We rent out end-of-line equipment to packing halls, and our own fitters maintain it at our cost. We need a palletizing station for cartons: a six-axis collaborative arm on a lift, with a vacuum gripper.

1. We take 400 stations a year and aim to pay no more than €32,000 each.
2. Cartons measure up to 440 × 280 × 200 mm and weigh up to 15 kg. Payload is 20 kg, gripper included.
3. Pick conveyors end up to 1,500 mm from the arm's base axis.
4. One pallet of 1,200 × 1,000 × 150 mm stands on each side. Stacks reach 2,100 mm above the floor.
5. With the lift down, the arm's mounting face is at most 1,000 mm high, so a fitter works from the floor. Full lift travel takes at most 13 s.
6. Without pallets the station takes up at most 1,650 × 2,450 mm of floor and weighs at most 420 kg. We move it with forks of 100 × 40 mm, whose centres we can adjust from 500 to 750 mm. Floors are concrete and may be drilled.
7. Supply is 230 V single phase, 3,000 W at most, and 6 bar air. A held carton must stay on when the power fails.
8. People work beside it. It needs an emergency stop, and the lift may not trap fingers (ISO 13854). Halls are dusty and get splashed: IP54 for the arm.
9. The tool face follows ISO 9409-1-80-6-M8, so that other grippers fit.
10. Fitters must reach brakes, encoders and electronics without taking the arm apart, and take up wear in the lift on site.
11. The maker is a machine builder with turning, milling and sheet metal shops, and buys its castings. Tooling for any one part may cost €15,000 at most. Its press brake bends up to 1,500 mm.

## Design

**What the far carton asks of arm and lift**

1. *Reach.* The links are 825 and 746 mm, and the last wrist axis lies 129 mm further out: 1,700 mm in all. The conveyor asks 1,500 mm. The surplus keeps the elbow bent there, because a straight elbow loses a direction of movement.

2. *Lift travel.* The far carton's middle lies 1,142 mm from the arm's axis. On a 2,100 mm stack the wrist must stand at about 2,380 mm. From a mounting face fixed at 880 mm, that asks 1,615 mm of two links that give 1,571 mm. A lift of 900 mm brings this down to about 1,070 mm.

3. *Two stages.* A single-stage mast needs a profile of 900 mm plus some 160 mm of overlap, above its drive. That puts the lowered arm at about 1,200 mm, over the 1,000 mm limit. Three nested profiles bring it to 880 mm.

**Torque at each axis**

4. *Shoulder, J2.* The level load asks 20 × 9.81 × 1.70 = 334 N·m. The arm's own links add about 310, an estimate until they are weighed. A size 40 strain wave gear bears 586 N·m and falls short. The next hat-shaped units are wider than the 184 mm housing. A size 45 cup gear is 155 mm across and fits, with a slim crossed roller bearing round its cup. Its motor gives 7.1 × 160 × 0.70 = 795 N·m.

5. *The other axes.*
   - J1 is vertical and carries no weight torque. It keeps the size 40 gear and shares J2's motor, brake and boards.
   - J3 needs about 260 N·m: 20 × 9.81 × 0.875 = 172 from the load, the rest from the links. Its size 32 gear bears 281.
   - J4 carries the load 129 mm off its axis, 25 N·m plus the wrist. J5 carries weight torque only when the gripper tilts or its load hangs off centre, and J6 turns about the vertical. All three use one size 20 drive, whose gear bears 64 N·m; its motor gives 0.85 × 101 × 0.70 = 60 N·m, which governs.

6. *Hollow drives.* Each joint has a frameless motor, a spring-applied brake and two encoders round a cable tube. Power and bus run inside, in loose coils where a joint turns fully, so the wires bend more than they twist.

**Castings that come apart with a hex key**

7. Housings, elbow, foot and link tubes are sand cast in A356. Pressure die casting needs a tool well above €15,000 for each housing, and milling from solid wastes most of the block. Sand casting asks for cores, even walls of 4 to 6 mm in the housings, and turned seats. Gear, shield, stator and rear bearing seats are turned in one chucking, so they share an axis.

8. Each output flange enters a socket and is held by radial countersunk screws, 18 M5 at the shoulder, under a stretched silicone band. An axial bolt flange would need a wider rim. At J2's peak of 1,147 N·m each M5 carries 1,147 / 0.082 / 18 = 777 N.

9. Seven moulded ABS caps from three moulds close the six joints and the elbow. Three screws free each one, under a stick-on plate. Brake, encoders and boards then come out from the back while the arm stays assembled, with raised links propped while their brakes are out. The brake's hub stays bonded to its shaft, and the trunk's plugs must first come off their wires, which run through holes in the drive board. Foam gaskets and lip seals are to keep out dust and splashes.

**A column that slides in 3 mm**

10. The profiles are extruded 6063, 174, 146 and 129 mm square. Rail carriages do not fit the 3 mm between their running faces. PTFE-lined steel discs of 22 × 2.5 mm do. There are 32, each backed by an M12 × 1 screw that takes up wear.

11. Fully out, the inner rows of discs lie 164 mm apart. A moment of 640 N·m presses each pair with 640 / 0.164 = 3,900 N, or 6.4 MPa. The outer stage sees 3,600 N. Each stage slides half the travel on two rows, so friction at 0.15 costs 0.15 × (3,900 + 3,600) = 1,125 N of lift force. Weight adds about 1,120 N.

12. A telescopic ball screw moves both stages together, 10 mm a turn. With 5.7 N·m at its gearhead it pushes 5.7 × 2π × 0.85 / 0.010 = 3,040 N. At 480 rpm it runs at 80 mm/s. The motor's brake holds 1.3 × 5 × 2π / 0.010 = 4,080 N.

**A base that forks can lift and a loaded arm must not tip**

13. The frame is welded from a 20 mm floor plate and bent 5 mm rails, each 1,338 mm long and made in one piece on the brake. Laser-cut sheet needs no part-specific tooling. Two tunnels, 130 × 48 mm inside at 640 mm centres, take the forks from the side.

14. The feet stand 262 mm from the middle. The weight resists 378 × 9.81 × 0.262 = 970 N·m against a static 640. Braking and a sloping floor use up that margin, so the levelling feet have anchor lugs. The anchors, not in the model yet, must be sized for an emergency stop with the lift up.

**Holding a carton, and feeding air past the lift**

15. The gripper is an extruded vacuum chamber with 24 cups. Each has a 1.2 mm restrictor, so uncovered cups do not spoil the vacuum. Twelve covered cups at only 0.3 bar hold about 500 N against 147 N of carton. The suction valve is open without current, and a non-return valve backs it.

16. Air tube and arm cable cross the lift in an energy chain. The tube then runs outside the arm in a conduit. Inside, it would need larger wrist gears: a 10 mm tube and the wires do not fit together through their 12 mm bore. The price is that the controller must limit the axes while the conduit is fitted.

**Bought parts**

Gears, bearings, motors, brakes, encoder rings, telescopic screw, lift motor, slide discs, energy chain, controller, electrical box, air unit, ejector, cups, sensors, lamps and emergency stop.

**Making**

- Castings: sand cast, turned, milled, drilled in jigs, painted.
- Output flanges, cable tubes and motor shafts: turned steel, with the journals of tubes and shafts ground.
- Column profiles and gripper bar: extruded, sawn and drilled. The column's tracks are machined, and must be hard anodised: the model has them bare.
- Frame, pedestal and post: laser cut or sawn, bent, welded, powder coated.
- Caps: injection moulded. Bands: compression moulded.
- End plates of the column: reamed together with their profiles and kept as pairs.

**Assembly and service**

1. Weld and coat the frame; fit feet and electrical box.
2. Nest the profiles aside, set the discs, insert screw and motor from below, and bolt the column in.
3. Fit middle decks, pedestal, mount plate, foot and chain. Lay the cables, then close rear and hatch.
4. Build the arm upward joint by joint, plugging the trunk at each; then caps, gripper and conduit.
5. Anchor the station and test it at rated load.

To reset the lower discs, a fitter raises the lift 220 mm, takes off the pedestal's rear and slides its top up. A key then reaches the screws through holes in the profiles.

**Check against the brief**

- Price: not costed; all parts need quotes at 400 stations a year. Sand castings, shared drive sizes and sheet metal serve it.
- Payload 20 kg: missed by 0.2 kg. As drawn the gripper weighs about 5.2 kg (bar 2.8, ends 0.7, cups 0.6, adapter 0.5, ejector 0.4, screws 0.2); with a full carton that is 20.2, so the bar or its ends must lose weight. J3 has the least in hand, about 7% on estimated masses, so its holding torque is not shown until the forearm's mass is worked out; a full 20 kg on top of the gripper would exceed its rating. Fast moves are to be tested. Gear figures need confirming before ordering.
- Conveyor at 1,500 mm: met. Reach is 1,700 mm bare, and about 1,645 mm with the conduit, which keeps the elbow bent at least 30°.
- Stack of 2,100 mm: met by link lengths, about 1,070 of 1,571 mm; conduit movement to be tested.
- Mounting face: met, 880 of 1,000 mm. Lift travel: met, 900 / 80 = 11.3 s plus ramps, of 13 s.
- Footprint: met, 1,456 × 2,220 mm over anchor lugs and pallet guides, of 1,650 × 2,450. Mass: met, about 378 of 420 kg.
- Forks: met, 100 × 40 mm in 130 × 48 mm, at 640 mm centres.
- Supply: met for steady running, 13 A × 230 V = 2,990 W. At peak the arm's 60 A × 48 V and the lift's 480 W make 3,360 W, which the controller must buffer or cap. Vacuum on 6 bar air: to be tested. Carton held on power failure: missed. The cups hold only while air pressure lasts, and even that is to be tested. The hall's compressor may stop with the power, while the arm stands braked with the carton up. Before release the station needs a battery, charged in pauses, and an air tank that together let it set a full carton down, within the 42 kg left under the mass limit and proven with power and air both cut. Still to be worked out are a safe way down from every pose and the time it takes, the battery's charge and the tank's volume that follow from this time and the ejector's air use, and where both fit and connect. The model has neither battery nor tank yet.
- Finger gaps at the lift: not shown. The 25 mm under the mount plate is ISO 13854's bare minimum, and the 26 mm beside the chain bracket has 1 mm to spare; inner profile and slot must grow by their tolerances. Emergency stop: met, on a post at the rear of the deck. Contact forces of the arm: to be tested.
- IP54: to be tested.
- Tool face: met, six M8 threads and an 8 mm pin hole on 80 mm, 50 mm recess.
- Service access: met for the joints' brakes, encoders and boards. Missed for the tool board: the tool barrel must come off J6 to free it. The board must move onto the tool flange, and shrink from 72 mm to pass the barrel's 48 mm opening. The lower slide discs at the column's front and sides are reached through an 86 mm gap inside the pedestal: to be tested. The lift's gearhead is the weak spot: it comes out only with the whole column; a larger window, screws reached from above, and a joint to the lift screw that parts inside the column must change that.
- Tooling limit: not costed; patterns, dies and moulds need quotes.

design.py (build123d, millimetres) builds the pieces and their assembly, and ends with product, the parts list, where each made piece names the folder of its shop programs. Its other words: bodies: what moves as one, the first standing still; joins: how the copies of a body hold; joints: a tree, each at 0 in the pose drawn; stops: copies that meet at the end of a range; couples: gears, screws, belts and cables; order: each copy with the way it comes from, and how far; show: about six seconds of the product at work; beside: lies by the product; yearly: how many are made in a year; spec: the ratings, loads, sizes and flows of such a product; drives: what moves each axis; tools: tool points with their payload; unit: two parts of one bought reducer or screw; harnesses: wires and cables with their ends, holds and runs, cut to length; tolerances: datums, sizes and fits that matter, by piece. Part 1 of 5:

FILE: design.py
"""Palletizing station: a 20 kg six-axis collaborative arm on a telescopic lift, with a vacuum bar gripper."""
import math
from dataclasses import dataclass, replace
from functools import cache

from build123d import *


# ---------------------------------------------------------------- axes and pose
ARM_Z = 880  # the arm's mounting face, lift drawn in
SHOULDER_HEIGHT, UPPER_ARM, FOREARM, TOOL_REACH = 230, 825, 746, 137
LIFT_STROKE = 900
BASE_TURN, ELBOW_BEND, TOOL_TURN = 10, 85, -10
GAP = 1  # between a housing and the casting that turns on it
SLIP, BOND, TIGHT = 0.02, 0.025, 0.02  # a side: slip fits, bonded seats, press fits
LEAD_IN, END_PLAY = 0.5, 0.1
PITCH = {2.5: 0.45, 3: 0.5, 4: 0.7, 5: 0.8, 6: 1, 8: 1.25, 10: 1.5, 12: 1.75, 16: 2}
CLEAR = {2.5: 2.9, 3: 3.4, 4: 4.5, 5: 5.5, 6: 6.6, 8: 9, 10: 11, 12: 13.5, 16: 18}
HEAD = {2.5: 4.5, 3: 5.5, 4: 7, 5: 8.5, 6: 10, 8: 13, 10: 16, 12: 18}
BUTTON_HEAD = {3: 5.7, 4: 7.6, 5: 9.5, 6: 10.5}
SUNK_HEAD, SUNK_BY = 2.24, 0.25  # ISO 10642 head in diameters, and how far it lies under the face


# ---------------------------------------------------------------- sockets between the castings
@dataclass(frozen=True)
class Ring:
    """A socket with its spigot: radial countersunk screws in a rebate, under a blue band."""
    rim: float  # outside radius
    band: float  # width of the band
    skin: float  # its thickness
    bore: float  # socket radius
    depth: float
    row: float  # screws behind the face
    d: float  # screw size
    length: float
    count: int
    lip: float  # wall of the spigot
    play: float = 0.035  # a side


RING_180 = Ring(rim=90, band=15, skin=2, bore=82, depth=17, row=8, d=5, length=16, count=18, lip=13, play=0.045)
RING_150 = Ring(rim=75, band=13, skin=2, bore=68, depth=15, row=7.2, d=4, length=12, count=16, lip=10)
RING_120 = Ring(rim=60, band=13, skin=2, bore=53, depth=15, row=7.2, d=4, length=12, count=18, lip=9)
RING_100 = Ring(rim=50, band=10, skin=1.5, bore=45, depth=11, row=5.3, d=3, length=10, count=10, lip=8)
BAND_STRETCH = 1.008
SOCKET_LEDGE = 4  # the shoulder that a spigot stops on


# ---------------------------------------------------------------- skins of the T housings
@dataclass(frozen=True)
class Skin:
    """A barrel along z from its output face, round there and a rounded square at the cap, with a branch along x."""
    rim: float  # radius at the output face
    belly: float  # radius at the branch
    top: float  # half width at the cap's end
    length: float
    branch_z: float
    branch_x: float
    ring: Ring  # the branch's socket
    blend: float  # of the branch into the barrel
    seam: tuple  # height of the cap's seam: opposite the branch, on the axis, over the branch
    edge: float  # radius of the cap's edge
    recess: float  # half width of the recess in the cap
    dish: float  # its depth
    wall: float
    cap_wall: float
    fin: float  # depth of the cap's fins


SKIN_40 = Skin(rim=90, belly=92, top=76, length=248, branch_z=106, branch_x=119, ring=RING_180, blend=14, seam=(140, 166, 222), edge=9, recess=58, dish=3, wall=6, cap_wall=3, fin=9)
SKIN_32 = Skin(rim=75, belly=77, top=63, length=215, branch_z=94, branch_x=104, ring=RING_150, blend=16, seam=(128, 154, 202), edge=8, recess=52, dish=2.5, wall=5, cap_wall=2.5, fin=7.5)
SKIN_20 = Skin(rim=50, belly=51.5, top=43, length=150, branch_z=62, branch_x=66, ring=RING_100, blend=10, seam=(88, 101, 134), edge=5, recess=36, dish=2, wall=4, cap_wall=2, fin=4)
ELBOW_SHORT = 46  # the elbow takes the cap of J3, on a shorter barrel
SKIN_ELBOW = replace(SKIN_32, branch_z=84 + ELBOW_SHORT, branch_x=96, ring=RING_120, blend=7)
SQUARENESS = 2.9  # of the caps' ends: 2 is a circle
GASKET, SEAM_GAP = 3.3, 2.2  # the caps' foam gasket, free and squeezed
CAP_PLATE, CAP_BOSS_D, CAP_BOSS_DROP, CAP_WELL_D, CAP_WELL = 1, 10, 5, 6.2, 2.5
CAP_FIN, CAP_FIN_DROP, CAP_FIN_INSET, CAP_FIN_PLAY, CAP_FIN_ANGLES = 1.3, 6, 0.8, 0.1, range(30, 360, 60)
CAP_ROOT = 0.3  # radius at the roots of fins and bosses, in walls of the cap
FIN_BOSS, FIN_SEAT_D = (6, 14), 10  # a boss inside the casting's wall for each fin: diameter, depth under the seam; its milled seat
ELBOW_BOSS_D, ELBOW_BOSS_HEIGHT, ELBOW_RIB_FROM, ELBOW_RIB, ELBOW_PILLAR = 12, 16, 26, 5, 80


# ---------------------------------------------------------------- inside of the joints
@dataclass(frozen=True)
class Joint:
    """One size of drive. Heights run from the housing's output face toward the cap."""
    size: int  # of the strain wave gear
    skin: Skin
    ring: Ring
    ratio: int
    gear_d: float
    gear_z: tuple  # rigid spline's face, its back, outer ring's face, its back, flexspline's back
    spline_d: float
    mesh_d: float
    race_d: float
    outer_pcd: float
    inner_pcd: float
    gear_screw: tuple  # size, length in the outer ring, length in the flange
    seal_d: float  # track of the output seal
    flange_floor: float
    shield: tuple  # diameter, thickness
    stator: tuple  # outside, bore, stack, end turns
    rotor_bore: float
    bearing: tuple  # bore, outside, width
    hub: tuple  # seat of wave generator and brake: diameter, length
    key: tuple  # width, length
    tube: tuple  # cable tube: seat in the flange, bore
    tube_bearing: tuple  # between the tube and the motor shaft: bore, outside, width
    tube_seal: float  # width of the seal at the shaft's other end
    rear_wall: float
    brake: tuple  # outside, height, screw circle, screw size, screw length
    encoder: tuple  # ring's outside, pole pairs and pole width of its master track
    pillar_r: float
    pillars: tuple  # from the casting to the reader board, and to the drive board
    lead: tuple  # motor leads: radius, hole
    boards: tuple  # radius of reader and drive board, radius of their notches' floor, notch width
    sockets: tuple  # on the drive board: x of the trunk's two; motor; brake; encoders
    plugs: tuple  # height of the trunk's and the motor's plug
    grip: tuple  # the trunk's grips in the drive board: hole, radius at which the outer one sits
    cup: bool = False  # the flexspline is a cup on the flange, not a hat on the housing

    @property
    def kin(self):
        """The size whose motor, brake, output seal and cap it takes."""
        return SIZE_40 if self.cup else self

    @property
    def seat_z(self):
        return self.gear_z[4] + SHIELD_RIM[1] * self.cup

    @property
    def stack_z(self):
        start = self.gear_z[4] + self.shield[1] + 2 + self.stator[3]
        return start, start + self.stator[2]

    @property
    def wall_z(self):
        return self.stack_z[1] + self.stator[3] + 2

    @property
    def back_z(self):
        return self.wall_z + self.rear_wall

    @property
    def front_bearing_z(self):
        return self.gear_z[4] + self.shield[1] - self.bearing[2]

    @property
    def rear_bearing_z(self):
        return self.back_z - self.bearing[2]

    @property
    def web_z(self):
        return self.front_bearing_z - WAVE_SPRING - SHIELD_WEB

    @property
    def cam_z(self):
        return self.web_z - SHAFT_SEAL - CAM_GAP - self.hub[1] if self.cup else self.gear_z[0] + CAM_SETBACK

    @property
    def reader_z(self):
        return self.back_z + self.pillars[0]

    @property
    def drive_z(self):
        return self.back_z + self.pillars[1]

    @property
    def shaft_end(self):
        return self.reader_z - READ_GAP - RING_LIP

    @property
    def motor_ring_z(self):
        return self.shaft_end - ENCODER_RING

    @property
    def output_ring_z(self):
        return self.reader_z + BOARD + READ_GAP

    @property
    def tube_end(self):
        return self.output_ring_z + ENCODER_RING + LEAD_IN

    @property
    def cap_pillar(self):
        return round(self.skin.length - self.skin.dish - CAP_BOSS_DROP - self.drive_z - BOARD)

    @property
    def boss_z(self):
        return self.drive_z + BOARD + self.cap_pillar


@dataclass(frozen=True)
class Bolts:
    """A circle of cap screws, class 12.9."""
    pcd: float
    count: int
    d: float
    length: float
    first: float = 0.5  # place of the first one, in pitches

    def points(self, z):
        return [polar(self.pcd / 2, (k + self.first) * 360 / self.count, z) for k in range(self.count)]


BOARD, READ_GAP, ENCODER_RING, WAVE_SPRING, SHAFT_SEAL, SHIELD_WEB, GUARD = 1.6, 1.5, 4, 1, 4, 2, 1
REGISTER, CAM_SETBACK = 3, 3  # from the rigid spline's face: the rim of the flange round it, the wave generator within it
OUTER_SCREWS, INNER_SCREWS = 12, 16  # of every size of hat gear
RING_SCREW, RING_SCREW_ANGLE, RING_LIP = (2.5, 4), 160, 1  # set screw of the encoder rings; the motor's ring reaches over the shaft's end
BRAKE_SPLINE, BRAKE_GAP = (12, 2.5, 1, 3), 0.1  # teeth, wall under them, their height and width; air each side of the released disc
SPLINE_PLAY = 0.15  # a side, between the brake's disc and its hub; it takes up their run-out
BRIDGE_X, BRIDGE_Y, BRIDGE_ARM, BRIDGE_SCREWS, BRIDGE_WELL = (-5, 19), (13.5, 42.5, 53.5), 5, (1, 13), (8, 8)  # heat bridge: sides; tip of its arm, faces of its leg
GAP_PAD, GAP_PAD_FITTED = (22, 22, 3), 2.3  # squeezed by 0.7; pillar, milled bridge and pad stray 0.1 + 0.05 + 0.3 at worst
GRIP_FLANGE, GRIP_BARB = 2, 0.6
TRUNK_D = {"arm": 5.3, "wrist": 3.6, "tool": 2.4}  # the trunk's bundles, as their grips squeeze them
TIE_HOLE, TIE_SADDLE = 5, (9, 7)  # push mounts in the link tubes' spigots
SCREW_MOUNT, SCREW_MOUNT_FLOOR, SCREW_MOUNT_AT = (22, 15, 9), 2, (0, 40)  # the trunk's anchor in the foot
PILLAR_ANGLES, PILLAR_AF, PILLAR_STUD = (60, 180, 300), 5.5, 6
BRAKE_SCREW_ANGLES = READER_ANGLES = (30, 150, 270)
PILLAR_PASSAGE = 8.5  # in the reader board, 1 mm clear of the pillars that carry drive board and cap
TRUNK_ANGLE, MOTOR_LEAD_ANGLE, SIGNAL_ANGLE = 0, 120, 240  # the boards' three notches

SIZE_40 = Joint(size=40, skin=SKIN_40, ring=RING_180, ratio=121, gear_d=170, gear_z=(6, 23, 25, 53, 59), spline_d=144, mesh_d=104, race_d=138,
                outer_pcd=158, inner_pcd=122, gear_screw=(6, 45, 35), seal_d=158, flange_floor=3, shield=(140, 5), stator=(130, 86, 41, 8),
                rotor_bore=56, bearing=(40, 52, 7), hub=(38, 18), key=(4, 12), tube=(26, 21), tube_bearing=(25, 32, 4), tube_seal=4,
                rear_wall=13, brake=(82, 24, 73, 4, 30), encoder=(56, 64, 1.28), grip=(12, 51),
                pillar_r=45, pillars=(32, 48), lead=(47.5, 12), boards=(52, 60, 40, 20), sockets=(26, (-11, 24), (-39, -21), (-14.5, -25)), plugs=(24, 29))
SIZE_32 = replace(SIZE_40, size=32, skin=SKIN_32, ring=RING_150, gear_d=142, gear_z=(5, 19, 21, 42, 47), spline_d=122, mesh_d=84, race_d=114,
                  outer_pcd=132, inner_pcd=100, gear_screw=(5, 35, 30), seal_d=132, shield=(118, 4), stator=(106, 68, 28, 7), rotor_bore=46)
SIZE_20 = Joint(size=20, skin=SKIN_20, ring=RING_100, ratio=101, gear_d=90, gear_z=(4, 12.5, 13.5, 29.5, 32.5), spline_d=72, mesh_d=53, race_d=72,
                outer_pcd=84, inner_pcd=62, gear_screw=(3, 25, 20), seal_d=82, flange_floor=2, shield=(75, 2.5), stator=(68, 42, 16, 4),
                rotor_bore=30, bearing=(25, 37, 7), hub=(24, 12), key=(3, 6), tube=(16, 12), tube_bearing=(15, 21, 4), tube_seal=3,
                rear_wall=10, brake=(50, 15, 44, 2.5, 20), encoder=(35, 32, 1.5), grip=(9, 31.5),
                pillar_r=29.5, pillars=(22, 36), lead=(29.5, 8), boards=(35, 39, 25, 14), sockets=(17, (-1.5, 15), (-25.5, -13.5), (-7, -12.5)), plugs=(17, 16))

# The shoulder's gear is a cup set, CSG-45-2A, with a slim crossed roller bearing, RE 13015, round its cup
# Its gear_z are the cup's boss, the rigid spline's face, the bearing's face and back, and the rigid spline's back.
SIZE_45 = replace(SIZE_40, size=45, cup=True, ratio=160, gear_z=(6, 44, 17, 32, 63), spline_d=155, mesh_d=117, race_d=141, flange_floor=6, shield=(155, 5))
GEAR_BOSS, SPLINE_PILOT, GEAR_MOUTH = (72, 36, 4.5), (124, 4), 2  # outside, bore, thickness; diameter, height; the cup ends so far short of the shield
CAM_DISH, CAM_GAP = 66, 1  # the wave generator's recess for the shield's nose, and the air between them
ROLLER, ROLLER_SHOULDERS, ROLLER_EDGE = (130, 160), (137, 152), 0.6  # bore and outside; diameters that its rings bear on; its chamfer
SLEEVE_BORE, SLEEVE_SHOULDER, SLEEVE_DRAW = 119, 3, 0.3  # the room that the cup flexes in; the sleeve stays so far off the flange, and clamps the inner ring
BEARING_NUT, BEARING_NUT_NOSE, BEARING_NUT_PINS = (165, 1.5, 10), 1.5, (150, 6, 5, 5)  # thread, pitch, height; holes for a pin socket: circle, count, diameter, depth
THREAD_RELIEF = (165.6, 3.5, 0.5)  # diameter, width, how far it reaches past the bearing's face
SHIELD_RIM, SHIELD_WELL = (129, 13), (11, 6.5)  # bore and height; counterbores
BOSS_BOLTS, SPLINE_BOLTS, SHIELD_BOLTS, SLEEVE_BOLTS = Bolts(54, 8, 12, 16), Bolts(140, 16, 8, 30), Bolts(142, 16, 6, 16, first=0), Bolts(124.5, 16, 3, 20)

# ---------------------------------------------------------------- foot, tubes, tool end
FOOT_HEIGHT = SHOULDER_HEIGHT - SKIN_40.branch_z - GAP
FOOT_RIM = 14
FOOT_ROWS = ((FOOT_RIM, 120, 2.7), (30, 110, 2.5), (48, 102, 2.33), (68, 96, 2.18), (88, 92, 2.06), (FOOT_HEIGHT - RING_180.band, 90, 2))  # z, half width, squareness
FOOT_ROOM = ((88, 0), (86, 50), (83, 90), (78, 100))  # r, z
FOOT_PCD, FOOT_SCREWS, FOOT_POCKET, FOOT_POCKET_Z = 210, 6, 22, 16
FOOT_DOWELS, FOOT_DOWEL_DEPTH = ((-75, -75), (75, 75)), 12
FOOT_SLOT = (10, 8.02)  # for the second dowel: length, width
INLET_Z, INLET_Y, INLET_PAD = 26, 116, 32  # the arm's socket
UPPER_LENGTH = UPPER_ARM - SKIN_40.branch_x - SKIN_32.branch_x
FORE_LENGTH = FOREARM - SKIN_ELBOW.branch_x - SKIN_20.branch_x
UPPER_ROWS = ((90, 0), (87, 55), (81, 135), (74, 220), (70, 300), (69, 380), (70, 460), (73, 540), (75, UPPER_LENGTH))  # r, z
FORE_ROWS = ((60, 0), (56.5, 60), (52.5, 140), (49, 250), (47.5, 380), (48.5, 500), (50, FORE_LENGTH))
UPPER_WALL, FORE_WALL = 6, 4.5
TOOL_LENGTH = TOOL_REACH - SKIN_20.branch_z - GAP
TOOL_FACE, LIGHT_RING, LIGHT_RING_R = 7, 6, 45.5
BARREL_LENGTH = TOOL_LENGTH - TOOL_FACE - LIGHT_RING
BARREL_FLOOR, BARREL_PILOT_R, BARREL_PILOT = 12, 24, 3
TOOL_PCD, TOOL_RECESS, TOOL_RECESS_DEPTH, TOOL_PIN = 80, 50, 6, 8  # ISO 9409-1-80-6-M8
TOOL_SCREW_PCD, TOOL_SCREW_ANGLES = 72, (60, 120, 240, 300)
TOOL_PORT_Z, TOOL_SOCKET_ANGLES, TOOL_BUTTON_ANGLE = -25, (-25, 25), -90
LIGHT_HOLE_D, LIGHT_HOLE_R, LIGHT_HOLE_LEAN, LIGHT_ANGLE, LIGHT_PIPE = 4.1, 46, 38, 10, (4, 18)
LIGHT_SPOT = (5, 2)  # the spot face on which each slanted hole starts: diameter, depth on its axis
TOOL_BOARD_R, TOOL_BOARD_PCD, TOOL_PILLAR = 36, 58, 7
TIE_POST_AT, TIE_POST = (-9, 0), (3.2, 5, 32)  # on the tool board: hole, diameter, height

# ---------------------------------------------------------------- gripper
ADAPTER_NECK, ADAPTER_PLATE, ADAPTER_SIZE, ADAPTER_SCREWS = 16, 6, (130, 110), (110, 84)
BAR_LENGTH, BAR_WIDTH, BAR_HEIGHT, BAR_CHAMFER = 434, 150, 60, 8
BAR_WALL, BAR_FLOOR, BAR_PAD = 3.5, 6, (14, 11)
BAR_PORTS = tuple((y, z) for y in (-67.5, 67.5) for z in (-12, -51))
BAR_GROOVES = (-24, -40)
END_PIECE, END_GASKET = 14, 1
CUP_GRID, CUP_PITCH, CUP_D, CUP_HEIGHT, NIPPLE_HEX = (8, 3), (54, 46), 42, 52, 7
CUP_ORIFICE = 1.2  # in each nipple: an open cup leaks 11 l/min, and with twelve open the rest still hold 550 N
G18, G18_PITCH = 9.73, 0.907  # G1/8
EJECTOR, EJECTOR_X, EJECTOR_SCREWS, VACUUM_PORT, HOSE_PORT_X = (76, 100, 22), 165, (56, 84), 12, 20
HOSE_D, HOSE_LEAN, HOLDER_REACH, STRAP_WIDTH, STRAP = 34, 30, 29, 24, 0.8
STRAP_PAD, HOLDER_FLOOR, SLIDE_RING_D = 6, 3.5, 42
STRAPS = (("upper", 52, -110), ("upper", 586, -105), ("fore", 40, 90), ("fore", 490, 90))  # tube, place along it, way of the holder

# ---------------------------------------------------------------- base, pedestal, post
BASE_WIDTH, BASE_LENGTH, DECK_Z, DECK, PANEL = 640, 1350, 210, 5, 6
EDGE_BREAK = 0.3
SHEET_HOLE = 6.2  # for M5, with room for the play of a weldment
KEEL_WIDTH, FLOOR_Z, FLOOR = 420, 20, 20
RAIL, RAIL_BEND, RAIL_SHELF_Z, RAIL_FLANGE, RAIL_INSET = 5, 6, 105, 45, 8
RAIL_LENGTH = BASE_LENGTH - 2 * PANEL
DECK_SCREW_X, DECK_SCREW_Y = 290, (40, 160, 240, 600)
CROSS_Y, DECK_SEAM = 200, 0.5  # the deck's end plates part over the cross members
FEET, FOOT_BLOCK = (524, 1240), (70, 20)
FORK_WAY, FORK_Y, TUNNEL = (130, 48), 320, 3  # the forks go in from the side, across the keel
GUIDE_LENGTH, GUIDE_HEIGHT, GUIDE_DEPTH, GUIDE, GUIDE_BEND, GUIDE_Z = 778, 150, 55, 4, 5, 20
GUIDE_Y = -RAIL_LENGTH / 2  # its open side
GUIDE_CABLE, GUIDE_SCREWS = (25, 141), (28, 28)  # the cable's hole: across, up; the square of screws round it
GUIDE_GROMMET, GUIDE_PASSAGE, GUIDE_PAD = 16, 22, (48, 48, 10)
GUIDE_FOOT_AT, GUIDE_ANCHOR_AT, GUIDE_FOOT, ANCHOR_HOLE = (23, 745), (23, 690), (40, 7, 38), 13  # across, along
SENSOR_ALONG, GUIDE_RIB_ALONG, GUIDE_HOLES_ALONG = 520, 380, (130, 440)
PEDESTAL, PEDESTAL_TOP, PEDESTAL_SHEET, PEDESTAL_BEND, PEDESTAL_BACK = 350, 805, 2, 12, 49
STRIP, STRIP_X, STRIP_SCREW_X, STRIP_SCREW_Y = (50, 5), 178, 192, 200
LUG, LUG_PITCH = (30, 20, 6), 140  # welded in, for the screws of the pedestal's top and rear and of the post's head
REAR_SCREW_EDGE, REAR_SCREW_Z = 8, (290, 730)
TOP_SLOT, REAR_SLOT = (108, 80), (78, 140)  # for chain, bracket and hose, in the top and on down the rear: every edge stays a finger's gap from what moves
BRUSH, BRISTLES = (6, 4), 2  # holder of the strip brushes that close both: width, height; thickness of the bristles
BRUSHES = {"Side brush": (66, 25), "Front brush": (56, 24), "Rear brush": (130, 38)}  # length, reach
AIR_Z, AIR_X, AIR_SCREW_Y, AIR_OUT_Y = 490, -215, (-47, 25), -132
POST, POST_WALL, POST_Y, POST_TOP, POST_PLATE, POST_SCREWS = 60, 3, 618, 900, (110, 10), 86
POST_HEAD, STOP_HOLE = (POST + 2 * LUG[2] + POST_WALL, 50, 120), 22.5  # IEC 60947-5-1, 22 mm
HOOK, HOOK_SHEET, HOOK_Z = (40, 28, 45), 2, (350, 740)  # width, reach, height
LAMP_X, LAMP_Y, LAMP_D, LAMP_HEIGHTS = 245, 635, 50, (45, 125, 160)
CONTROLLER, CONTROLLER_Y, CONTROLLER_FOOT, CONTROLLER_SCREWS = (400, 175, 400), 275, 30, (340, 120)
CABLE_GROMMET = 28  # under the post
DECK_HOLE, SIGNAL_HOLE, ARM_HOLE = 50, (-240, 440), (-246, 105)
PULL, PULL_RIM, PULL_AT = (40, 110, 14), 5, (200, 430)  # two recessed pulls in the hatch
BOX, BOX_Y, BOX_SCREWS = (300, 120, 130), -452, (330, 80)
EARTH_AT, EARTH_RING, EARTH_WASHER = ((-40, -612), (0, -645), (60, 540)), 0.8, 0.7  # for the box, the hatch and the rear deck
TIE_MOUNT, DECK_MOUNTS, FLOOR_MOUNTS = (28, 7), ((-140, 570), (150, 610)), ((-160, 60), (-140, 0), (-131, -60))
INLET_AT, QUICK_AT, QUICK_PANEL = (-235, 160), (90, 125), (130, 100)
CABLE_WINDOW, CABLE_WINDOW_AT = (46, 50), (195, 150)

# ---------------------------------------------------------------- lift
STAGE_PLATE, COLUMN_DOWEL = 10, (6, 20, 8)  # the dowels: diameter, length, depth in their plate
GLIDE, GLIDE_PLAY, GLIDE_EDGE = (22, 2.5), 0.04, (13, 20)  # round slide plates, their play as set, their middle from a profile's bottom and top
GIB_SCREW, GIB_DOG, GIB_KEY = (12, 1, 9), (7, 1.5), 4  # one behind each slide plate: diameter, pitch, length
COLUMN_BAND, COLUMN_GROOVE = 36, (4, 0.4)  # the middle of each face, between two steps or grooves; a groove's radius and depth
KEY_HOLE, SERVICE_LIFT = 6, 220  # at this height of the lift a key reaches all lower gib screws from outside
WIPER, WIPER_PLAY, FINGER_GAP = 4, 0.6, 25  # ISO 13854: the gap that stays under the mount plate
COLUMN_PLATE, COLUMN_SCREWS = (230, 15), 196
COLUMN_Z = FLOOR_Z + FLOOR + COLUMN_PLATE[1]
MOUNT_PLATE = 22


@dataclass(frozen=True)
class Stage:
    """One profile of the column."""
    width: float
    corner: float  # chamfer
    wall: float
    inner_corner: float
    port: float  # pitch of the screw ports
    screws: tuple  # in its bottom and its top
    bottom: float
    top: float
    dowel: tuple = ()  # one of four, at the end that carries the arm's torque
    tracks: float = 0  # pitch of the two tracks on each face, and of the gib screws that guide this stage
    step: float = 0  # the tracks lie so far under the middle band


GEARHEAD, GEARHEAD_SCREWS, LIFT_SERVO, MOTOR_WINDOW = (90, 62), 70, (60, 160), (72, 64)
LIFT_LEAD, LIFT_SCREW_D, HOLLOW_SCREW_D, LIFT_SCREW_LENGTH, SPLINE_BALL, SPLINE_NUT = 5, 20, 32, 560, 3, 40
LIFT_STUB, STUB_WEB, LIFT_SCREW_Z = (14, 22), 8, COLUMN_Z + GEARHEAD[1] + 2
NUT_FLANGE, NUT_FLATS, NUT_BODY, NUT_SCREWS = (98, 10), 56, (50, 32), (76, 28)
NUT_FLOAT, SHOULDER, SHOULDER_THREAD, SHOULDER_HEAD, WASHER = 1.25, (8, 12), (6, 11), (13, 5.5), (8.4, 16, 1.6)  # a side; ISO 7379; ISO 7089
OUTER = Stage(174, 4, 11, 14, 154, (10, 4), COLUMN_Z, PEDESTAL_TOP - WIPER, (81.5, 60))
MIDDLE = Stage(146, 12, 7.5, 17, 125, (6, 4), LIFT_SCREW_Z + 1 + NUT_FLANGE[1] + STAGE_PLATE, ARM_Z - MOUNT_PLATE - FINGER_GAP - WIPER, tracks=96)
INNER = Stage(129, 17, 10, 22, 101, (8, 8), MIDDLE.bottom + NUT_FLANGE[1] + NUT_BODY[1], ARM_Z - MOUNT_PLATE, (56, 40), tracks=74, step=2)
COLUMN_WAY = OUTER.width + 6  # through the deck and the pedestal's top
BRACKET, BRACKET_Y, BRACKET_SCREWS, BRACKET_HEEL = 4, 121.5, 44, 35  # on a flat at the back of the mount plate
BRACKET_ARC, CONDUIT_HOLDER, CONDUIT_LEAN = ((-140, 810), (-108, 922), (-28, 1000)), (-104, 892), 30  # x, z
CHAIN, CHAIN_WALL, CHAIN_R, CHAIN_PITCH = (26, 38), 4, 100, 30  # the energy chain: height and width
CHAIN_X, CHAIN_Y, CHAIN_BEND_Z, CHAIN_ENDS_Z = -12, BRACKET_Y + BRACKET + CHAIN[1] / 2, 170, (630, 695)  # its bend with the lift down; fixed and moving end
SLOT_X = CHAIN_X - CHAIN_R
CHAIN_END, CHAIN_END_SCREWS, CHAIN_TIE, CHAIN_ROOM = (56, 20, 3), 42, 36, 10
COLUMN_MOUNTS = ((90, 14, 250, 90), (90, 14, 430, 90), (90, 14, 610, 90), (180, 0, 440, 0))  # tie mounts: way of the face, place across it, height, turn

# ---------------------------------------------------------------- what it works on
PALLET, PALLET_X, PALLET_Y = (1000, 1200, 150), 840, 0
CARTON, CARTON_GRID = (445, 280, 204), (2, 4, 4)


# ================================================================ sketches and features that pieces share
def polar(r, angle, z=0):
    return Vector(r * math.cos(math.radians(angle)), r * math.sin(math.radians(angle)), z)


def circle_points(pcd, count, z=0):
    return [polar(pcd / 2, (k + 0.5) * 360 / count, z) for k in range(count)]


def corner_points(x, y, z=0, centre=(0, 0)):
    return [Vector(centre[0] + sx * x / 2, centre[1] + sy * y / 2, z) for sx, sy in ((1, 1), (-1, 1), (-1, -1), (1, -1))]


def chamfered(corners):
    """Corners (u, v) or (u, v, chamfer) as plain points."""
    points = []
    for k, corner in enumerate(corners):
        here = Vector(corner[:2])
        others = (corners[k - 1], corners[(k + 1) % len(corners)]) if len(corner) > 2 else ()
        points += [here + (Vector(o[:2]) - here).normalized() * corner[2] for o in others] or [here]
    return [(round(p.X, 4), round(p.Y, 4)) for p in points]


def outline(corners, plane=Plane.XY):
    return plane * Face(Wire.make_polygon(chamfered(corners)))


def turned(corners, mode=Mode.ADD, at=Location()):
    """Revolves a half section of (r, z) corners."""
    revolve(at * outline(corners, Plane.XZ), Axis.Z.located(at), mode=mode)


def rod(d, start, way, length, mode=Mode.ADD):
    extrude(Face(Wire.make_circle(d / 2, Plane(start, z_dir=way))), length, dir=way, mode=mode)


def block(size, centre, radius=0, mode=Mode.ADD):
    """A block that stands on the middle of its underside, with round upright edges."""
    with BuildSketch(Plane(centre)) as plan:
        RectangleRounded(size[0], size[1], radius) if radius else Rectangle(size[0], size[1])
    extrude(plan.sketch, size[2], mode=mode)


def hexagon(flats, z, height, mode=Mode.ADD):
    with BuildSketch(Plane.XY.offset(z)) as plan:
        RegularPolygon(flats / 2, 6, major_radius=False)
    extrude(plan.sketch, height, mode=mode)


@dataclass
class Drilling:
    """A drilled hole; tap is the depth of its thread, sink the diameter of its countersink."""
    at: Vector
    way: Vector
    d: float
    depth: float
    tap: float = 0
    sink: float = 0
    pitch: float = 0
    reamed: bool = False

    @property
    def drill(self):
        return round((self.d - (self.pitch or PITCH[self.d])) * 20 + 0.01) / 20 if self.tap else self.d - 0.2 * self.reamed


UP, DOWN, RIGHT, LEFT, BACK, FRONT = (Vector(v) for v in ((0, 0, 1), (0, 0, -1), (1, 0, 0), (-1, 0, 0), (0, 1, 0), (0, -1, 0)))


def tapped(points, way, d, thread):
    return [Drilling(Vector(p), way, d, thread + 3 * PITCH[d], thread) for p in points]


def plain(points, way, d, depth):
    return [Drilling(Vector(p), way, d, depth) for p in points]


def drill(holes):
    """Cuts drilled holes with their points; threads stand at the major diameter."""
    cutters = []
    for h in holes:
        r, core, full = h.d / 2, h.drill / 2, h.tap or h.depth - 0.1
        mouth = [(h.sink / 2, 0), (r, h.sink / 2 - r)] if h.sink else [(r, 0)]
        step = [(r, full), (core, full)] if core < r else []
        at = Plane(h.at, z_dir=h.way).location
        section = outline([(0, 0), *mouth, *step, (core, h.depth), (0, h.depth + 0.6 * core)], Plane.XZ)
        cutters.append(at * Solid.revolve(section, 360, Axis.Z))
    add(cutters, mode=Mode.SUBTRACT)


def on_squircle(half, squareness, angle):
    way = polar(1, angle)
    return way * half / (abs(way.X) ** squareness + abs(way.Y) ** squareness) ** (1 / squareness)


def squircle(half, squareness, z=0):
    """A closed curve between a circle (2) and a square."""
    points = [on_squircle(half, squareness, 180 + k * 360 / 16) + UP * z for k in range(16)]
    return Wire([Edge.make_spline(points, periodic=True, parameters=list(range(17)))])


def socket_section(ring, stock=0):
    """The room for a spigot, behind a face at z = 0 that looks up."""
    r, depth = ring.bore - stock, ring.depth - stock
    return [(0, stock + 1), (r + LEAD_IN + 1, stock + 1), (r, stock - LEAD_IN), (r, -depth), (0, -depth)]


def rebate_section(ring):
    return [(ring.rim - ring.skin, 1), (ring.rim + 4, 1), (ring.rim + 4, -ring.band), (ring.rim - ring.skin, -ring.band)]


def ring_places(ring, radius, at=Location()):
    """Where a socket's radial screws cross a radius; z points outward."""
    return [at * Rot(0, 0, (k + 0.5) * 360 / ring.count) * Pos(radius, 0, -ring.row) * Rot(0, 90, 0) for k in range(ring.count)]


def point(at, *p):
    return (at * Pos(*p)).position


def way(at, direction=UP):
    return point(at, direction) - at.position


def socket_holes(ring, at=Location()):
    outside = ring.rim - ring.skin
    return [Drilling(p.position, way(p, DOWN), CLEAR[ring.d], outside - ring.bore + 1, sink=round(SUNK_HEAD * ring.d + 2 * SUNK_BY, 2)) for p in ring_places(ring, outside, at)]


def spigot_holes(ring, at=Location()):
    return [h for p in ring_places(ring, ring.bore, at) for h in tapped([p.position], way(p, DOWN), ring.d, ring.lip + 2)]


def cut_socket(ring, at=Location()):
    turned(socket_section(ring), Mode.SUBTRACT, at)
    turned(rebate_section(ring), Mode.SUBTRACT, at)
    drill(socket_holes(ring, at))


# ================================================================ skins
def girth(skin, z):
    """Half width and squareness of a barrel at a height."""
    middle = SKIN_32.branch_z if skin is SKIN_ELBOW else skin.branch_z
    if z < middle:
        return skin.belly - (skin.belly - skin.rim) * (1 - z / middle) ** 2, 2
    t = (z - middle) / (skin.length - middle)
    return skin.belly - (skin.belly - skin.top) * t ** 2.4, 2 + (SQUARENESS - 2) * t ** 3


@cache
def barrel(skin, start, end, inset=0):
    heights = [start + (end - start) * k / 6 for k in range(7)]
    return Solid.make_loft([squircle(girth(skin, z)[0] - inset, girth(skin, z)[1], z) for z in heights])


@cache
def neck(skin):
    """The branch: round at its band, it flares out and dives under the barrel's surface."""
    radius, face, dive = skin.ring.rim, skin.branch_x - skin.ring.band, 0.7
    wide = min(radius + skin.blend / 2, 0.995 * (skin.belly - dive))

    def surface(y, z):
        half, n = girth(skin, skin.branch_z + z)
        return ((half - dive) ** n - abs(y) ** n) ** (1 / n)

    def flare(angle):
        start = Vector(face, *tuple(polar(radius, angle))[:2])
        z = (radius + skin.blend) * start.Z / radius
        y = wide * start.Y / radius * (girth(skin, skin.branch_z + z)[0] - dive) / (skin.belly - dive)
        end = Vector(surface(y, z), y, z)
        near = end + (start - end) * 0.01
        knee = Vector(min(end.X + 100 * (surface(near.Y, near.Z) - end.X) + 2 * dive, face - 1), start.Y, start.Z)
        return [start * (1 - t) ** 2 + knee * 2 * t * (1 - t) + end * t * t + UP * skin.branch_z for t in (k / 4 for k in range(5))]

    rows = list(zip(*(flare(270 + k * 11.25) for k in range(32))))
    rows.append([Vector(-5, 0.9 * p.Y, p.Z) for p in rows[-1]])
    hoops = [Wire([Edge.make_spline(list(row), periodic=True, parameters=list(range(33)))]) for row in rows]
    faces = [Face(hoops[0]), *Shell.make_loft(hoops[:-1]).faces(), *Shell.make_loft(hoops[-2:], ruled=True).faces(), Face(hoops[-1])]
    return Solid(Shell(faces)).fix()


def seam_span(skin):
    return -skin.belly - 2, 0, girth(skin, skin.seam[2])[0] + 2


@cache
def seam_arc(skin):
    return Edge.make_three_point_arc(*((x, 0, z) for x, z in zip(seam_span(skin), skin.seam)))


def seam_height(skin, x, lift=0):
    arc = seam_arc(skin)
    return arc.arc_center.Z - math.sqrt((arc.radius - lift) ** 2 - (x - arc.arc_center.X) ** 2)


def on_seam(skin, angle, inset):
    """A point of the seam, so far inside the barrel's surface, and the way that the seam faces there."""
    z = skin.seam[1]
    for _ in range(6):
        half, squareness = girth(skin, z)
        p = on_squircle(half - inset, squareness, angle)
        z = seam_height(skin, p.X)
    return p + UP * z, (seam_arc(skin).arc_center - (p.X, 0, z)).normalized()


def beyond_seam(skin, lift=0, reach=40):
    """All that lies on the cap's side of the curved seam."""
    (near, _, far), wide = seam_span(skin), skin.belly + reach
    low, middle, high = (seam_height(skin, x, lift) for x in seam_span(skin))
    with BuildPart() as room:
        with BuildSketch(Plane.XZ):
            with BuildLine():
                ThreePointArc((near, low), (0, middle), (far, high))
                Polyline((far, high), (wide, high), (wide, skin.length + reach), (-wide, skin.length + reach), (-wide, low), (near, low))
            make_face()
        extrude(amount=wide, both=True)
    return room.part


def fin_places(skin):
    """The lower outer corners of a cap's fins; x points outward."""
    return [Plane(on_seam(skin, angle, skin.wall + CAP_FIN_INSET)[0] + DOWN * CAP_FIN_DROP, x_dir=polar(1, angle)).location for angle in CAP_FIN_ANGLES]


def fin_bosses(skin):
    d, depth = FIN_BOSS
    return [at * Pos(CAP_FIN_INSET / 2, 0, CAP_FIN_DROP - depth) * Solid.make_cylinder(d / 2, depth + d) for at in fin_places(skin)]


def fin_seat_points(skin):
    return [point(at, CAP_FIN_PLAY - FIN_SEAT_D / 2, 0, -1) for at in fin_places(skin)]


def cut_fin_seats(skin):
    for p in fin_seat_points(skin):
        rod(FIN_SEAT_D, p, UP, sum(FIN_BOSS), Mode.SUBTRACT)


def branch(skin):
    """The face of a housing's branch, z outward."""
    return Pos(skin.branch_x, 0, skin.branch_z) * Rot(0, 90, 0)


@cache
def tee(skin, start=0, stock=0):
    """A housing's outer body, before the cap is parted from it."""
    with BuildPart() as body:
        add(barrel(skin, start, skin.length))
        add(neck(skin))
        ring = skin.ring
        rod(2 * ring.rim - 1, point(branch(skin), 0, 0, stock), LEFT, ring.band + stock + 1)
    return body.part


def branch_room(skin):
    """Half section of the way through a branch, from its face."""
    ring, inside = skin.ring, skin.ring.rim - skin.wall - 1
    ledge = ring.bore - SOCKET_LEDGE
    return [(0, 0), (ledge, 0), (ledge, -ring.depth - 3), (inside, -ring.depth - 3 - inside + ledge), (inside, -skin.branch_x), (0, -skin.branch_x)]


# ================================================================ castings of the arm
def gear_seats(j):
    """Radius, end and lead-in of the bores for a hat gear and its shield, or for seal, nut, roller bearing, and rigid spline with shield."""
    if j.cup:
        return [(j.gear_d / 2 + SLIP, j.gear_z[0] - 1, LEAD_IN), (BEARING_NUT[0] / 2, j.gear_z[2] + THREAD_RELIEF[2], LEAD_IN),
                (ROLLER[1] / 2 + SLIP, j.gear_z[3], LEAD_IN), (j.spline_d / 2, j.seat_z, 0.3)]
    return [(j.gear_d / 2 + SLIP, j.seat_z, LEAD_IN), (j.shield[0] / 2, j.seat_z + j.shield[1], 0)]


def housing_bores(j, stock=0):
    """Half section of the seats for gear, shield, stator and, behind a shoulder, the fixed bearing."""
    stator, bearing = j.stator[0] / 2 + BOND, j.bearing[1] / 2
    steps = [*gear_seats(j), (stator, j.stack_z[1], LEAD_IN), (j.stator[0] / 2 - 1, j.wall_z, 0),
             (bearing - 3, j.rear_bearing_z + 2 * stock, 0), (bearing, j.back_z + 2 * stock + 1, 0)]
    corners, z = [(0, -stock)], -stock
    for r, end, lead in steps:
        corners += [(r + lead, z), (r, z + lead)] if lead and not stock else [(r - stock, z)]
        z = end - stock
        corners.append((r - stock, z))
    mouth = [corners[-1]] if stock else [(bearing, j.back_z - 0.3), (bearing + 0.3, j.back_z), (bearing + 0.3, z)]
    return [*corners[:-1], *mouth, (0, z)]


def sleeve_radius(j):
    return j.stator[0] / 2 + j.skin.wall


def housing_room(j):
    """The cored room round the motor's sleeve and through the branch."""
    skin, floor = j.skin, j.seat_z + 3 * j.gear_screw[0] + 3
    with BuildPart() as room:
        add(barrel(skin, floor - 1, skin.length - 2, skin.wall))
        turned(branch_room(skin), at=branch(skin))
        pot, sleeve = j.gear_d / 2 + skin.wall, sleeve_radius(j)
        turned([(0, 0), (pot, 0), (pot, floor), (sleeve, floor, 2), (sleeve, j.back_z), (0, j.back_z)], Mode.SUBTRACT, Rot(0, 0, 180))
        add(fin_bosses(skin), mode=Mode.SUBTRACT)
    return room.part


def bridge_points(z):
    return [Vector(x, sum(BRIDGE_Y[1:]) / 2, z) for x in BRIDGE_SCREWS]


def housing_holes(j):
    bolts, heads_z = (SHIELD_BOLTS, j.gear_z[4] + SHIELD_WELL[1]) if j.cup else (Bolts(j.outer_pcd, OUTER_SCREWS, *j.gear_screw[:2]), j.gear_z[2])
    _, height, pcd, brake_screw, brake_length = j.brake
    return [*tapped(bolts.points(j.seat_z), UP, bolts.d, heads_z + bolts.length - j.seat_z + 2 * PITCH[bolts.d]),
            *tapped([polar(j.pillar_r, a, j.back_z) for a in (*PILLAR_ANGLES, *READER_ANGLES)], DOWN, 3, PILLAR_STUD + 1),
            *tapped([polar(pcd / 2, a, j.back_z) for a in BRAKE_SCREW_ANGLES], DOWN, brake_screw, brake_length - height + 1.5),
            *tapped(bridge_points(j.back_z) * (j is not SIZE_20), DOWN, 4, 9),
            *plain([polar(j.lead[0], MOTOR_LEAD_ANGLE, j.back_z)], DOWN, j.lead[1], j.rear_wall + 1)]


def make_housing(j):
    with BuildPart() as housing:
        add(tee(j.skin))
        add(housing_room(j), mode=Mode.SUBTRACT)
        add(beyond_seam(j.skin), mode=Mode.SUBTRACT)
        turned(housing_bores(j), Mode.SUBTRACT)
        if j.cup:
            d, width, past = THREAD_RELIEF
            rod(d, (0, 0, j.gear_z[2] + past), DOWN, width, Mode.SUBTRACT)
        cut_socket(j.skin.ring, branch(j.skin))
        cut_fin_seats(j.skin)
        drill(housing_holes(j))
    return housing.part


ELBOW_SOCKET = Pos(0, 0, ELBOW_SHORT) * Rot(180, 0, 0)
ELBOW_BOSS_Z = SIZE_32.boss_z - ELBOW_PILLAR


def elbow_room():
    """The elbow's cored room, with three ribbed bosses for the cap's pillars; each is short enough for one chill to cover it."""
    skin, start = SKIN_ELBOW, ELBOW_SHORT + ELBOW_RIB_FROM
    with BuildPart() as room:
        add(barrel(skin, ELBOW_SHORT + RING_150.depth + 5, skin.length - 2, skin.wall))
        rod(2 * (RING_150.bore - SOCKET_LEDGE), (0, 0, ELBOW_SHORT), UP, ELBOW_RIB_FROM)
        turned(branch_room(skin), at=branch(skin))
        with BuildSketch(Plane.XY.offset(start)):
            with PolarLocations(SIZE_32.pillar_r, 3, PILLAR_ANGLES[0]):
                Rectangle(skin.belly - SIZE_32.pillar_r, ELBOW_RIB, align=(Align.MIN, Align.CENTER))
        extrude(amount=ELBOW_BOSS_Z - start, mode=Mode.SUBTRACT)
        for angle in PILLAR_ANGLES:
            rod(ELBOW_BOSS_D, polar(SIZE_32.pillar_r, angle, ELBOW_BOSS_Z), DOWN, ELBOW_BOSS_HEIGHT, Mode.SUBTRACT)
        add(fin_bosses(skin), mode=Mode.SUBTRACT)
    return room.part


def elbow_holes():
    return tapped([polar(SIZE_32.pillar_r, a, ELBOW_BOSS_Z) for a in PILLAR_ANGLES], DOWN, 3, PILLAR_STUD + 1)


def make_elbow():
    with BuildPart() as elbow:
        add(tee(SKIN_ELBOW, ELBOW_SHORT))
        add(elbow_room(), mode=Mode.SUBTRACT)
        add(beyond_seam(SKIN_ELBOW), mode=Mode.SUBTRACT)
        cut_socket(RING_150, ELBOW_SOCKET)
        cut_socket(RING_120, branch(SKIN_ELBOW))
        cut_fin_seats(SKIN_ELBOW)
        drill(elbow_holes())
    return elbow.part


FOOT_SOCKET = Pos(0, 0, FOOT_HEIGHT)


def foot_body():
    """The flared foot, with a pocket for each screw."""
    _, half, squareness = FOOT_ROWS[0]
    with BuildPart() as body:
        loft([Face(squircle(half + 0.5, squareness)), Face(squircle(half, squareness, FOOT_RIM))])
        loft([Face(squircle(h, n, z)) for z, h, n in FOOT_ROWS])
        for p in circle_points(FOOT_PCD, FOOT_SCREWS, FOOT_POCKET_Z):
            at = Rot(0, 0, 30) * Plane(p, x_dir=(p.X, p.Y, 0)).location
            with BuildSketch(at * Pos(FOOT_POCKET, 0)) as floor:
                SlotOverall(3 * FOOT_POCKET, FOOT_POCKET)
            extrude(floor.sketch, FOOT_HEIGHT - 2 * FOOT_POCKET_Z, taper=-1.5, mode=Mode.SUBTRACT)
    return body.part


def foot_holes():
    return [*plain([polar(FOOT_PCD / 2, 60 * k) for k in range(FOOT_SCREWS)], UP, CLEAR[10], FOOT_POCKET_Z + 1),
            Drilling(Vector(FOOT_DOWELS[0]), UP, 8, FOOT_DOWEL_DEPTH, reamed=True)]


def foot_slot():
    """The first dowel centres the foot; the second only clocks it, in a slot that points at the first. So any arm fits any mount plate."""
    first, second = map(Vector, FOOT_DOWELS)
    with BuildSketch(Plane(second, x_dir=second - first)) as slot:
        SlotOverall(*FOOT_SLOT)
    return slot.sketch


INLET_HOLE = Drilling(Vector(0, INLET_Y - 10, INLET_Z), FRONT, 20, 28, 24, pitch=1.5)


def make_foot():
    with BuildPart() as foot:
        add(foot_body())
        rod(2 * RING_180.rim - 1, (0, 0, FOOT_HEIGHT), DOWN, RING_180.band)
        turned([(0, 0), *FOOT_ROOM, (FOOT_ROOM[-1][0], FOOT_HEIGHT), (0, FOOT_HEIGHT)], Mode.SUBTRACT)
        cut_socket(RING_180, FOOT_SOCKET)
        rod(INLET_PAD, INLET_HOLE.at, BACK, 20, Mode.SUBTRACT)
        extrude(foot_slot(), FOOT_DOWEL_DEPTH, dir=UP, mode=Mode.SUBTRACT)
        drill([*foot_holes(), INLET_HOLE])
    return foot.part


def tube_ends(rows):
    """The sockets' faces at the root and at the far end of a link tube."""
    return Location(), Pos(0, 0, rows[-1][1]) * Rot(180, 0, 0)

def tube_room(rows, wall, root, end, past=0):
    """Half section of a link tube's bore, which narrows into both spigots."""
    length, first, last = rows[-1][1], root.bore - root.lip, end.bore - end.lip
    inside = [(rows[0][0] - wall - 1, 20), *((r - wall, z) for r, z in rows[1:-1]), (rows[-1][0] - wall - 0.5, length - 18)]
    with BuildSketch(Plane.XZ) as section:
        with BuildLine():
            Spline(*inside)
            Polyline(inside[-1], (last, length - 4), (last, length + end.depth + past), (0, length + end.depth + past),
                     (0, -root.depth - past), (first, -root.depth - past), (first, 4), inside[0])
        make_face()
    return section.sketch


def tube_skin(rows):
    with BuildSketch(Plane.XZ) as section:
        with BuildLine():
            Spline(*rows)
            Polyline(rows[-1], (0, rows[-1][1]), (0, 0), rows[0])
        make_face()
    return section.sketch


def tie_place(ring, at):
    """Inside a spigot, between two screws: the seat of the trunk's push mount; z points inward, x along the tube."""
    return at * Pos(ring.bore - ring.lip, 0, -ring.row) * Rot(0, -90, 0)


def tube_end_holes(ring, at):
    return [*spigot_holes(ring, at), *plain([point(at, ring.bore, 0, -ring.row)], way(at, LEFT), TIE_HOLE, ring.lip + 1)]


def link_tube(rows, wall, root, end):
    with BuildPart() as tube:
        revolve(tube_skin(rows), Axis.Z)
        for ring, at in zip((root, end), tube_ends(rows)):
            turned([(0, 0), (ring.bore - ring.play, 0), (ring.bore - ring.play, 1 - ring.depth, LEAD_IN), (0, 1 - ring.depth)], at=at)
        revolve(tube_room(rows, wall, root, end), Axis.Z, mode=Mode.SUBTRACT)
        for ring, at in zip((root, end), tube_ends(rows)):
            drill(tube_end_holes(ring, at))
    return tube.part


UPPER_TUBE, FOREARM_TUBE = (UPPER_ROWS, UPPER_WALL, RING_180, RING_150), (FORE_ROWS, FORE_WALL, RING_120, RING_100)


def make_upper_tube():
    return link_tube(*UPPER_TUBE)


def make_forearm_tube():
    return link_tube(*FOREARM_TUBE)


# ================================================================ caps and bands
def cap_outside(j):
    """A cap's outer body, from under its seam: rounded edge, recess, screw wells."""
    skin, floor = j.skin, j.skin.length - j.skin.dish
    with BuildPart() as body:
        add(barrel(skin, skin.seam[0] - 5, skin.length))
        fillet(body.faces().sort_by(Axis.Z)[-1].edges(), skin.edge)
        loft([Face(squircle(skin.recess - skin.dish, SQUARENESS, floor)), Face(squircle(skin.recess + 1, SQUARENESS, skin.length + 1))], mode=Mode.SUBTRACT)
        well, hole = CAP_WELL_D / 2, CLEAR[3] / 2
        for angle in PILLAR_ANGLES:
            turned([(0, floor + 0.1), (well + 0.1, floor + 0.1), (well, floor - CAP_WELL), (hole + 0.05, floor - CAP_WELL), (hole, j.boss_z), (0, j.boss_z)], Mode.SUBTRACT, Pos(polar(j.pillar_r, angle)))
    return body.part


def cap_room(j):
    """The room under a cap, less its three bosses and six fins, whose roots are rounded."""
    skin, wall = j.skin, j.skin.cap_wall
    ceiling, root = skin.length - skin.dish - wall, CAP_ROOT * wall
    with BuildPart() as room:
        add(barrel(skin, skin.seam[0] - 8, skin.length - wall, wall))
        fillet(room.faces().sort_by(Axis.Z)[-1].edges(), skin.edge - wall)
        loft([Face(squircle(skin.recess - skin.dish + wall / 3, SQUARENESS, ceiling)), Face(squircle(skin.recess + wall / 3 + 1, SQUARENESS, skin.length - wall + 1))], mode=Mode.SUBTRACT)
        for fin in cap_fins(skin):
            add(fin, mode=Mode.SUBTRACT)
            fillet(room.edges(Select.NEW), root)
        for angle in PILLAR_ANGLES:
            turned([(0, skin.length), (CAP_BOSS_D / 2 + 0.2, skin.length), (CAP_BOSS_D / 2, j.boss_z), (0, j.boss_z)], Mode.SUBTRACT, Pos(polar(j.pillar_r, angle)))
            fillet(room.edges(Select.NEW), root)
    return room.part


@cache
def cap_fins(skin):
    """Six fins locate the cap in milled seats of the casting, and pass a push on it to the wall."""
    fins, wall = [], barrel(skin, skin.seam[0] - 8, skin.length - skin.cap_wall / 2, skin.cap_wall / 2)
    wall = wall.fillet(skin.edge - skin.cap_wall / 2, wall.faces().sort_by(Axis.Z)[-1].edges())
    depth, step = skin.fin, CAP_FIN_DROP + 2 * GASKET
    for foot in fin_places(skin):
        with BuildPart() as fin:
            with BuildSketch(foot):
                SlotOverall(2 * depth, CAP_FIN)
            extrude(amount=skin.length - foot.position.Z, taper=-0.5)
            extrude(foot * outline([(-1, -1), (-0.04, 1), (0.06, step), (2 * depth, step + 2 * depth), (2 * depth, -1)], Plane.XZ), depth, both=True, mode=Mode.SUBTRACT)
            add(wall, mode=Mode.INTERSECT)
        fins.append(fin.part)
    return fins


def make_cap(j):
    with BuildPart() as cap:
        add(cap_outside(j))
        add(beyond_seam(j.skin, SEAM_GAP), mode=Mode.INTERSECT)
        add(cap_fins(j.skin))
        add(cap_room(j), mode=Mode.SUBTRACT)
    return cap.part


def gasket_walls(skin):
    return barrel(skin, skin.seam[0] - 5, skin.length, 0.3), barrel(skin, skin.seam[0] - 8, skin.length + 1, skin.wall)


def make_cap_gasket(j):
    """Closed-cell foam; the cap squeezes it by a third."""
    outside, inside = gasket_walls(j.skin)
    with BuildPart() as gasket:
        add(outside)
        add(inside, mode=Mode.SUBTRACT)
        add(beyond_seam(j.skin), mode=Mode.INTERSECT)
        add(beyond_seam(j.skin, GASKET), mode=Mode.SUBTRACT)
        split(bisect_by=Plane.XZ)
        mirror(about=Plane.XZ)
    return gasket.part


def make_cap_plate(j):
    """Lies in the cap's recess and hides the screws."""
    with BuildPart() as plate:
        extrude(Face(squircle(j.skin.recess - j.skin.dish - 0.3, SQUARENESS)), CAP_PLATE, dir=UP)
    return plate.part


def band_section(ring):
    outside = round(ring.rim / BAND_STRETCH, 1)  # as moulded; stretched into its rebate it lies flush
    return [(outside - ring.skin, 0), (outside, 0, 0.4), (outside, -ring.band, 0.4), (outside - ring.skin, -ring.band)]


def make_band(ring):
    with BuildPart() as band:
        turned(band_section(ring))
    return band.part


# ================================================================ turned pieces of the joints
def flange_spigot(j):
    """The side of a flange's half section that faces the socket."""
    end, spigot, dish = -GAP - j.ring.depth, j.ring.bore - j.ring.play, j.ring.bore - j.ring.lip
    return [(j.tube[0] / 2, -j.flange_floor, LEAD_IN), (dish, -j.flange_floor), (dish, end, LEAD_IN), (spigot, end, LEAD_IN), (spigot, -GAP, 0.3), (j.seal_d / 2, -GAP)]


def flange_section(j):
    """Its rim centres on the ground outside of the rigid spline, and carries the seal's track."""
    face, register = j.gear_z[0], j.spline_d / 2 + SLIP
    return [*flange_spigot(j), (j.seal_d / 2, face + REGISTER, LEAD_IN), (register, face + REGISTER, 0.3), (register, face), (j.tube[0] / 2, face, LEAD_IN)]


def flange_holes(j):
    return [*plain(circle_points(j.inner_pcd, INNER_SCREWS, j.gear_z[0]), DOWN, CLEAR[j.gear_screw[0]], j.gear_z[0] + j.flange_floor + 1), *spigot_holes(j.ring, Pos(0, 0, -GAP))]


def make_output_flange(j):
    with BuildPart() as flange:
        turned(flange_section(j))
        drill(flange_holes(j))
    return flange.part


def cup_flange_section(j):
    """Its neck centres the sleeve and bears on the roller bearing's inner ring; the ring that centres the cup is pressed into its face."""
    face, neck, register, top, seat = j.gear_z[0], ROLLER_SHOULDERS[0] / 2, ROLLER[0] / 2, j.gear_z[2], GEAR_BOSS[1] / 2 - SLIP - TIGHT
    return [*flange_spigot(j), (j.seal_d / 2, face, LEAD_IN), (neck, face), (neck, top, 0.3), (register, top, LEAD_IN), (register, face + REGISTER), (SLEEVE_BORE / 2, face + REGISTER),
            (SLEEVE_BORE / 2, face), (seat, face, 0.3), (seat, face - REGISTER), (j.tube[0] / 2, face - REGISTER)]


def cup_flange_holes(j):
    face, floor = j.gear_z[0], j.gear_z[0] + j.flange_floor
    return [*tapped(BOSS_BOLTS.points(face), DOWN, BOSS_BOLTS.d, floor + 2 * PITCH[BOSS_BOLTS.d]),
            *plain(SLEEVE_BOLTS.points(-j.flange_floor), UP, CLEAR[SLEEVE_BOLTS.d], floor + REGISTER + 1), *spigot_holes(j.ring, Pos(0, 0, -GAP))]


def make_cup_flange(j):
    with BuildPart() as flange:
        turned(cup_flange_section(j))
        drill(cup_flange_holes(j))
    return flange.part


def centring_ring_section(j):
    r, bore, start, end = GEAR_BOSS[1] / 2 - SLIP, j.tube[0] / 2 + 1, j.gear_z[0] - REGISTER, j.gear_z[0] + REGISTER
    return [(bore, start), (r, start, LEAD_IN), (r, end, LEAD_IN), (bore, end)]


def make_centring_ring(j):
    with BuildPart() as ring:
        turned(centring_ring_section(j))
    return ring.part


def bearing_sleeve_section(j, stock=0):
    bore, journal, shoulder = SLEEVE_BORE / 2, (ROLLER[0] - TUBE_PLAY) / 2 + stock, ROLLER_SHOULDERS[0] / 2
    start, end = j.gear_z[0] + REGISTER + SLEEVE_DRAW, j.gear_z[3] + SLEEVE_SHOULDER
    return [(bore, start, 0.3), (journal, start, 0.3), (journal, j.gear_z[3]), (shoulder, j.gear_z[3]), (shoulder, end, 0.3), (bore, end, 0.3)]


def bearing_sleeve_holes(j):
    return tapped(SLEEVE_BOLTS.points(j.gear_z[0] + REGISTER + SLEEVE_DRAW), UP, SLEEVE_BOLTS.d, 2 * SLEEVE_BOLTS.d)


def make_bearing_sleeve(j):
    """It goes through the roller bearing from behind, ground to g5, and is drawn to the flange."""
    with BuildPart() as sleeve:
        turned(bearing_sleeve_section(j))
        drill(bearing_sleeve_holes(j))
    return sleeve.part


def bearing_nut_section():
    (d, _, height), bore, inner, outer = BEARING_NUT, ROLLER_SHOULDERS[0] / 2 + 1.5, ROLLER_SHOULDERS[1] / 2, ROLLER[1] / 2 - LEAD_IN
    back = height - BEARING_NUT_NOSE
    return [(bore, 0, LEAD_IN), (d / 2, 0, 1), (d / 2, back, 1), (outer, back), (outer, height), (inner, height), (inner, back), (bore, back, 0.3)]


def bearing_nut_holes():
    pcd, count, d, depth = BEARING_NUT_PINS
    return plain(circle_points(pcd, count), UP, d, depth)


def make_bearing_nut():
    """Its nose clamps the roller bearing's outer ring; it is tightened to 450 N m, with thread locker."""
    with BuildPart() as nut:
        turned(bearing_nut_section())
        drill(bearing_nut_holes())
    return nut.part


TUBE_COLLAR = 2
JOURNAL_FIT, TUBE_PLAY = 0.01, 0.025  # k5 on the motor shaft, f6 on the cable tube; both ground


def tube_journal(j):
    """It slides into the bearing that is already pressed into the motor shaft."""
    return j.tube_bearing[0] - TUBE_PLAY


def cable_tube_section(j, stock=0):
    """Bonded in the flange; a seal and a bearing in the motor shaft run on its journal."""
    r, bore, start, seat = j.tube[0] / 2, j.tube[1] / 2, -j.flange_floor - TUBE_COLLAR, j.gear_z[0]
    journal, ring = tube_journal(j) / 2 + stock, output_ring_bore(j) / 2 - BOND
    return [(bore, start), (r + 1.5, start, 0.3), (r + 1.5, -j.flange_floor), (r - BOND, -j.flange_floor), (r - BOND, seat), (journal, seat + LEAD_IN),
            (journal, j.output_ring_z), (ring, j.output_ring_z), (ring, j.tube_end, 0.3), (bore, j.tube_end)]


def output_ring_bore(j):
    return j.tube_bearing[0] - 1


def make_cable_tube(j):
    with BuildPart() as tube:
        turned(cable_tube_section(j))
    return tube.part


def shaft_section(j, stock=0):
    """The rear bearing is held between a shoulder and the brake's hub; both ends are bored for the cable tube's seal and bearing."""
    bore, hub, journal, seat = j.tube[0] / 2 + 0.5, j.hub[0] / 2 - BOND, (j.bearing[0] + JOURNAL_FIT) / 2 + stock, j.rotor_bore / 2 - BOND
    shoulder, first, end, pocket = j.bearing[0] / 2 + 1.5, j.front_bearing_z + j.bearing[2], j.shaft_end, (j.tube_bearing[1] - JOURNAL_FIT) / 2
    floor, relief = end - j.tube_bearing[2], j.tube_bearing[1] / 2 - 1
    return [(pocket, j.cam_z, 0.3), (hub, j.cam_z, LEAD_IN), (hub, j.cam_z + j.hub[1]), (journal, j.cam_z + j.hub[1], 0.3), (journal, first), (shoulder, first),
            (shoulder, j.stack_z[0] - 3), (j.rotor_bore / 2 + 1.5, j.stack_z[0] - 3), (j.rotor_bore / 2 + 1.5, j.stack_z[0]), (seat, j.stack_z[0]), (seat, j.stack_z[1] + 1, LEAD_IN),
            (shoulder, j.stack_z[1] + 1), (shoulder, j.rear_bearing_z), (journal, j.rear_bearing_z), (journal, j.back_z - END_PLAY, 0.3), (hub, j.back_z - END_PLAY),
            (hub, end, 0.3), (pocket, end, 0.3), (pocket, floor), (relief, floor), (relief, floor - LEAD_IN), (bore, floor - LEAD_IN), (bore, j.cam_z + j.tube_seal), (pocket, j.cam_z + j.tube_seal)]
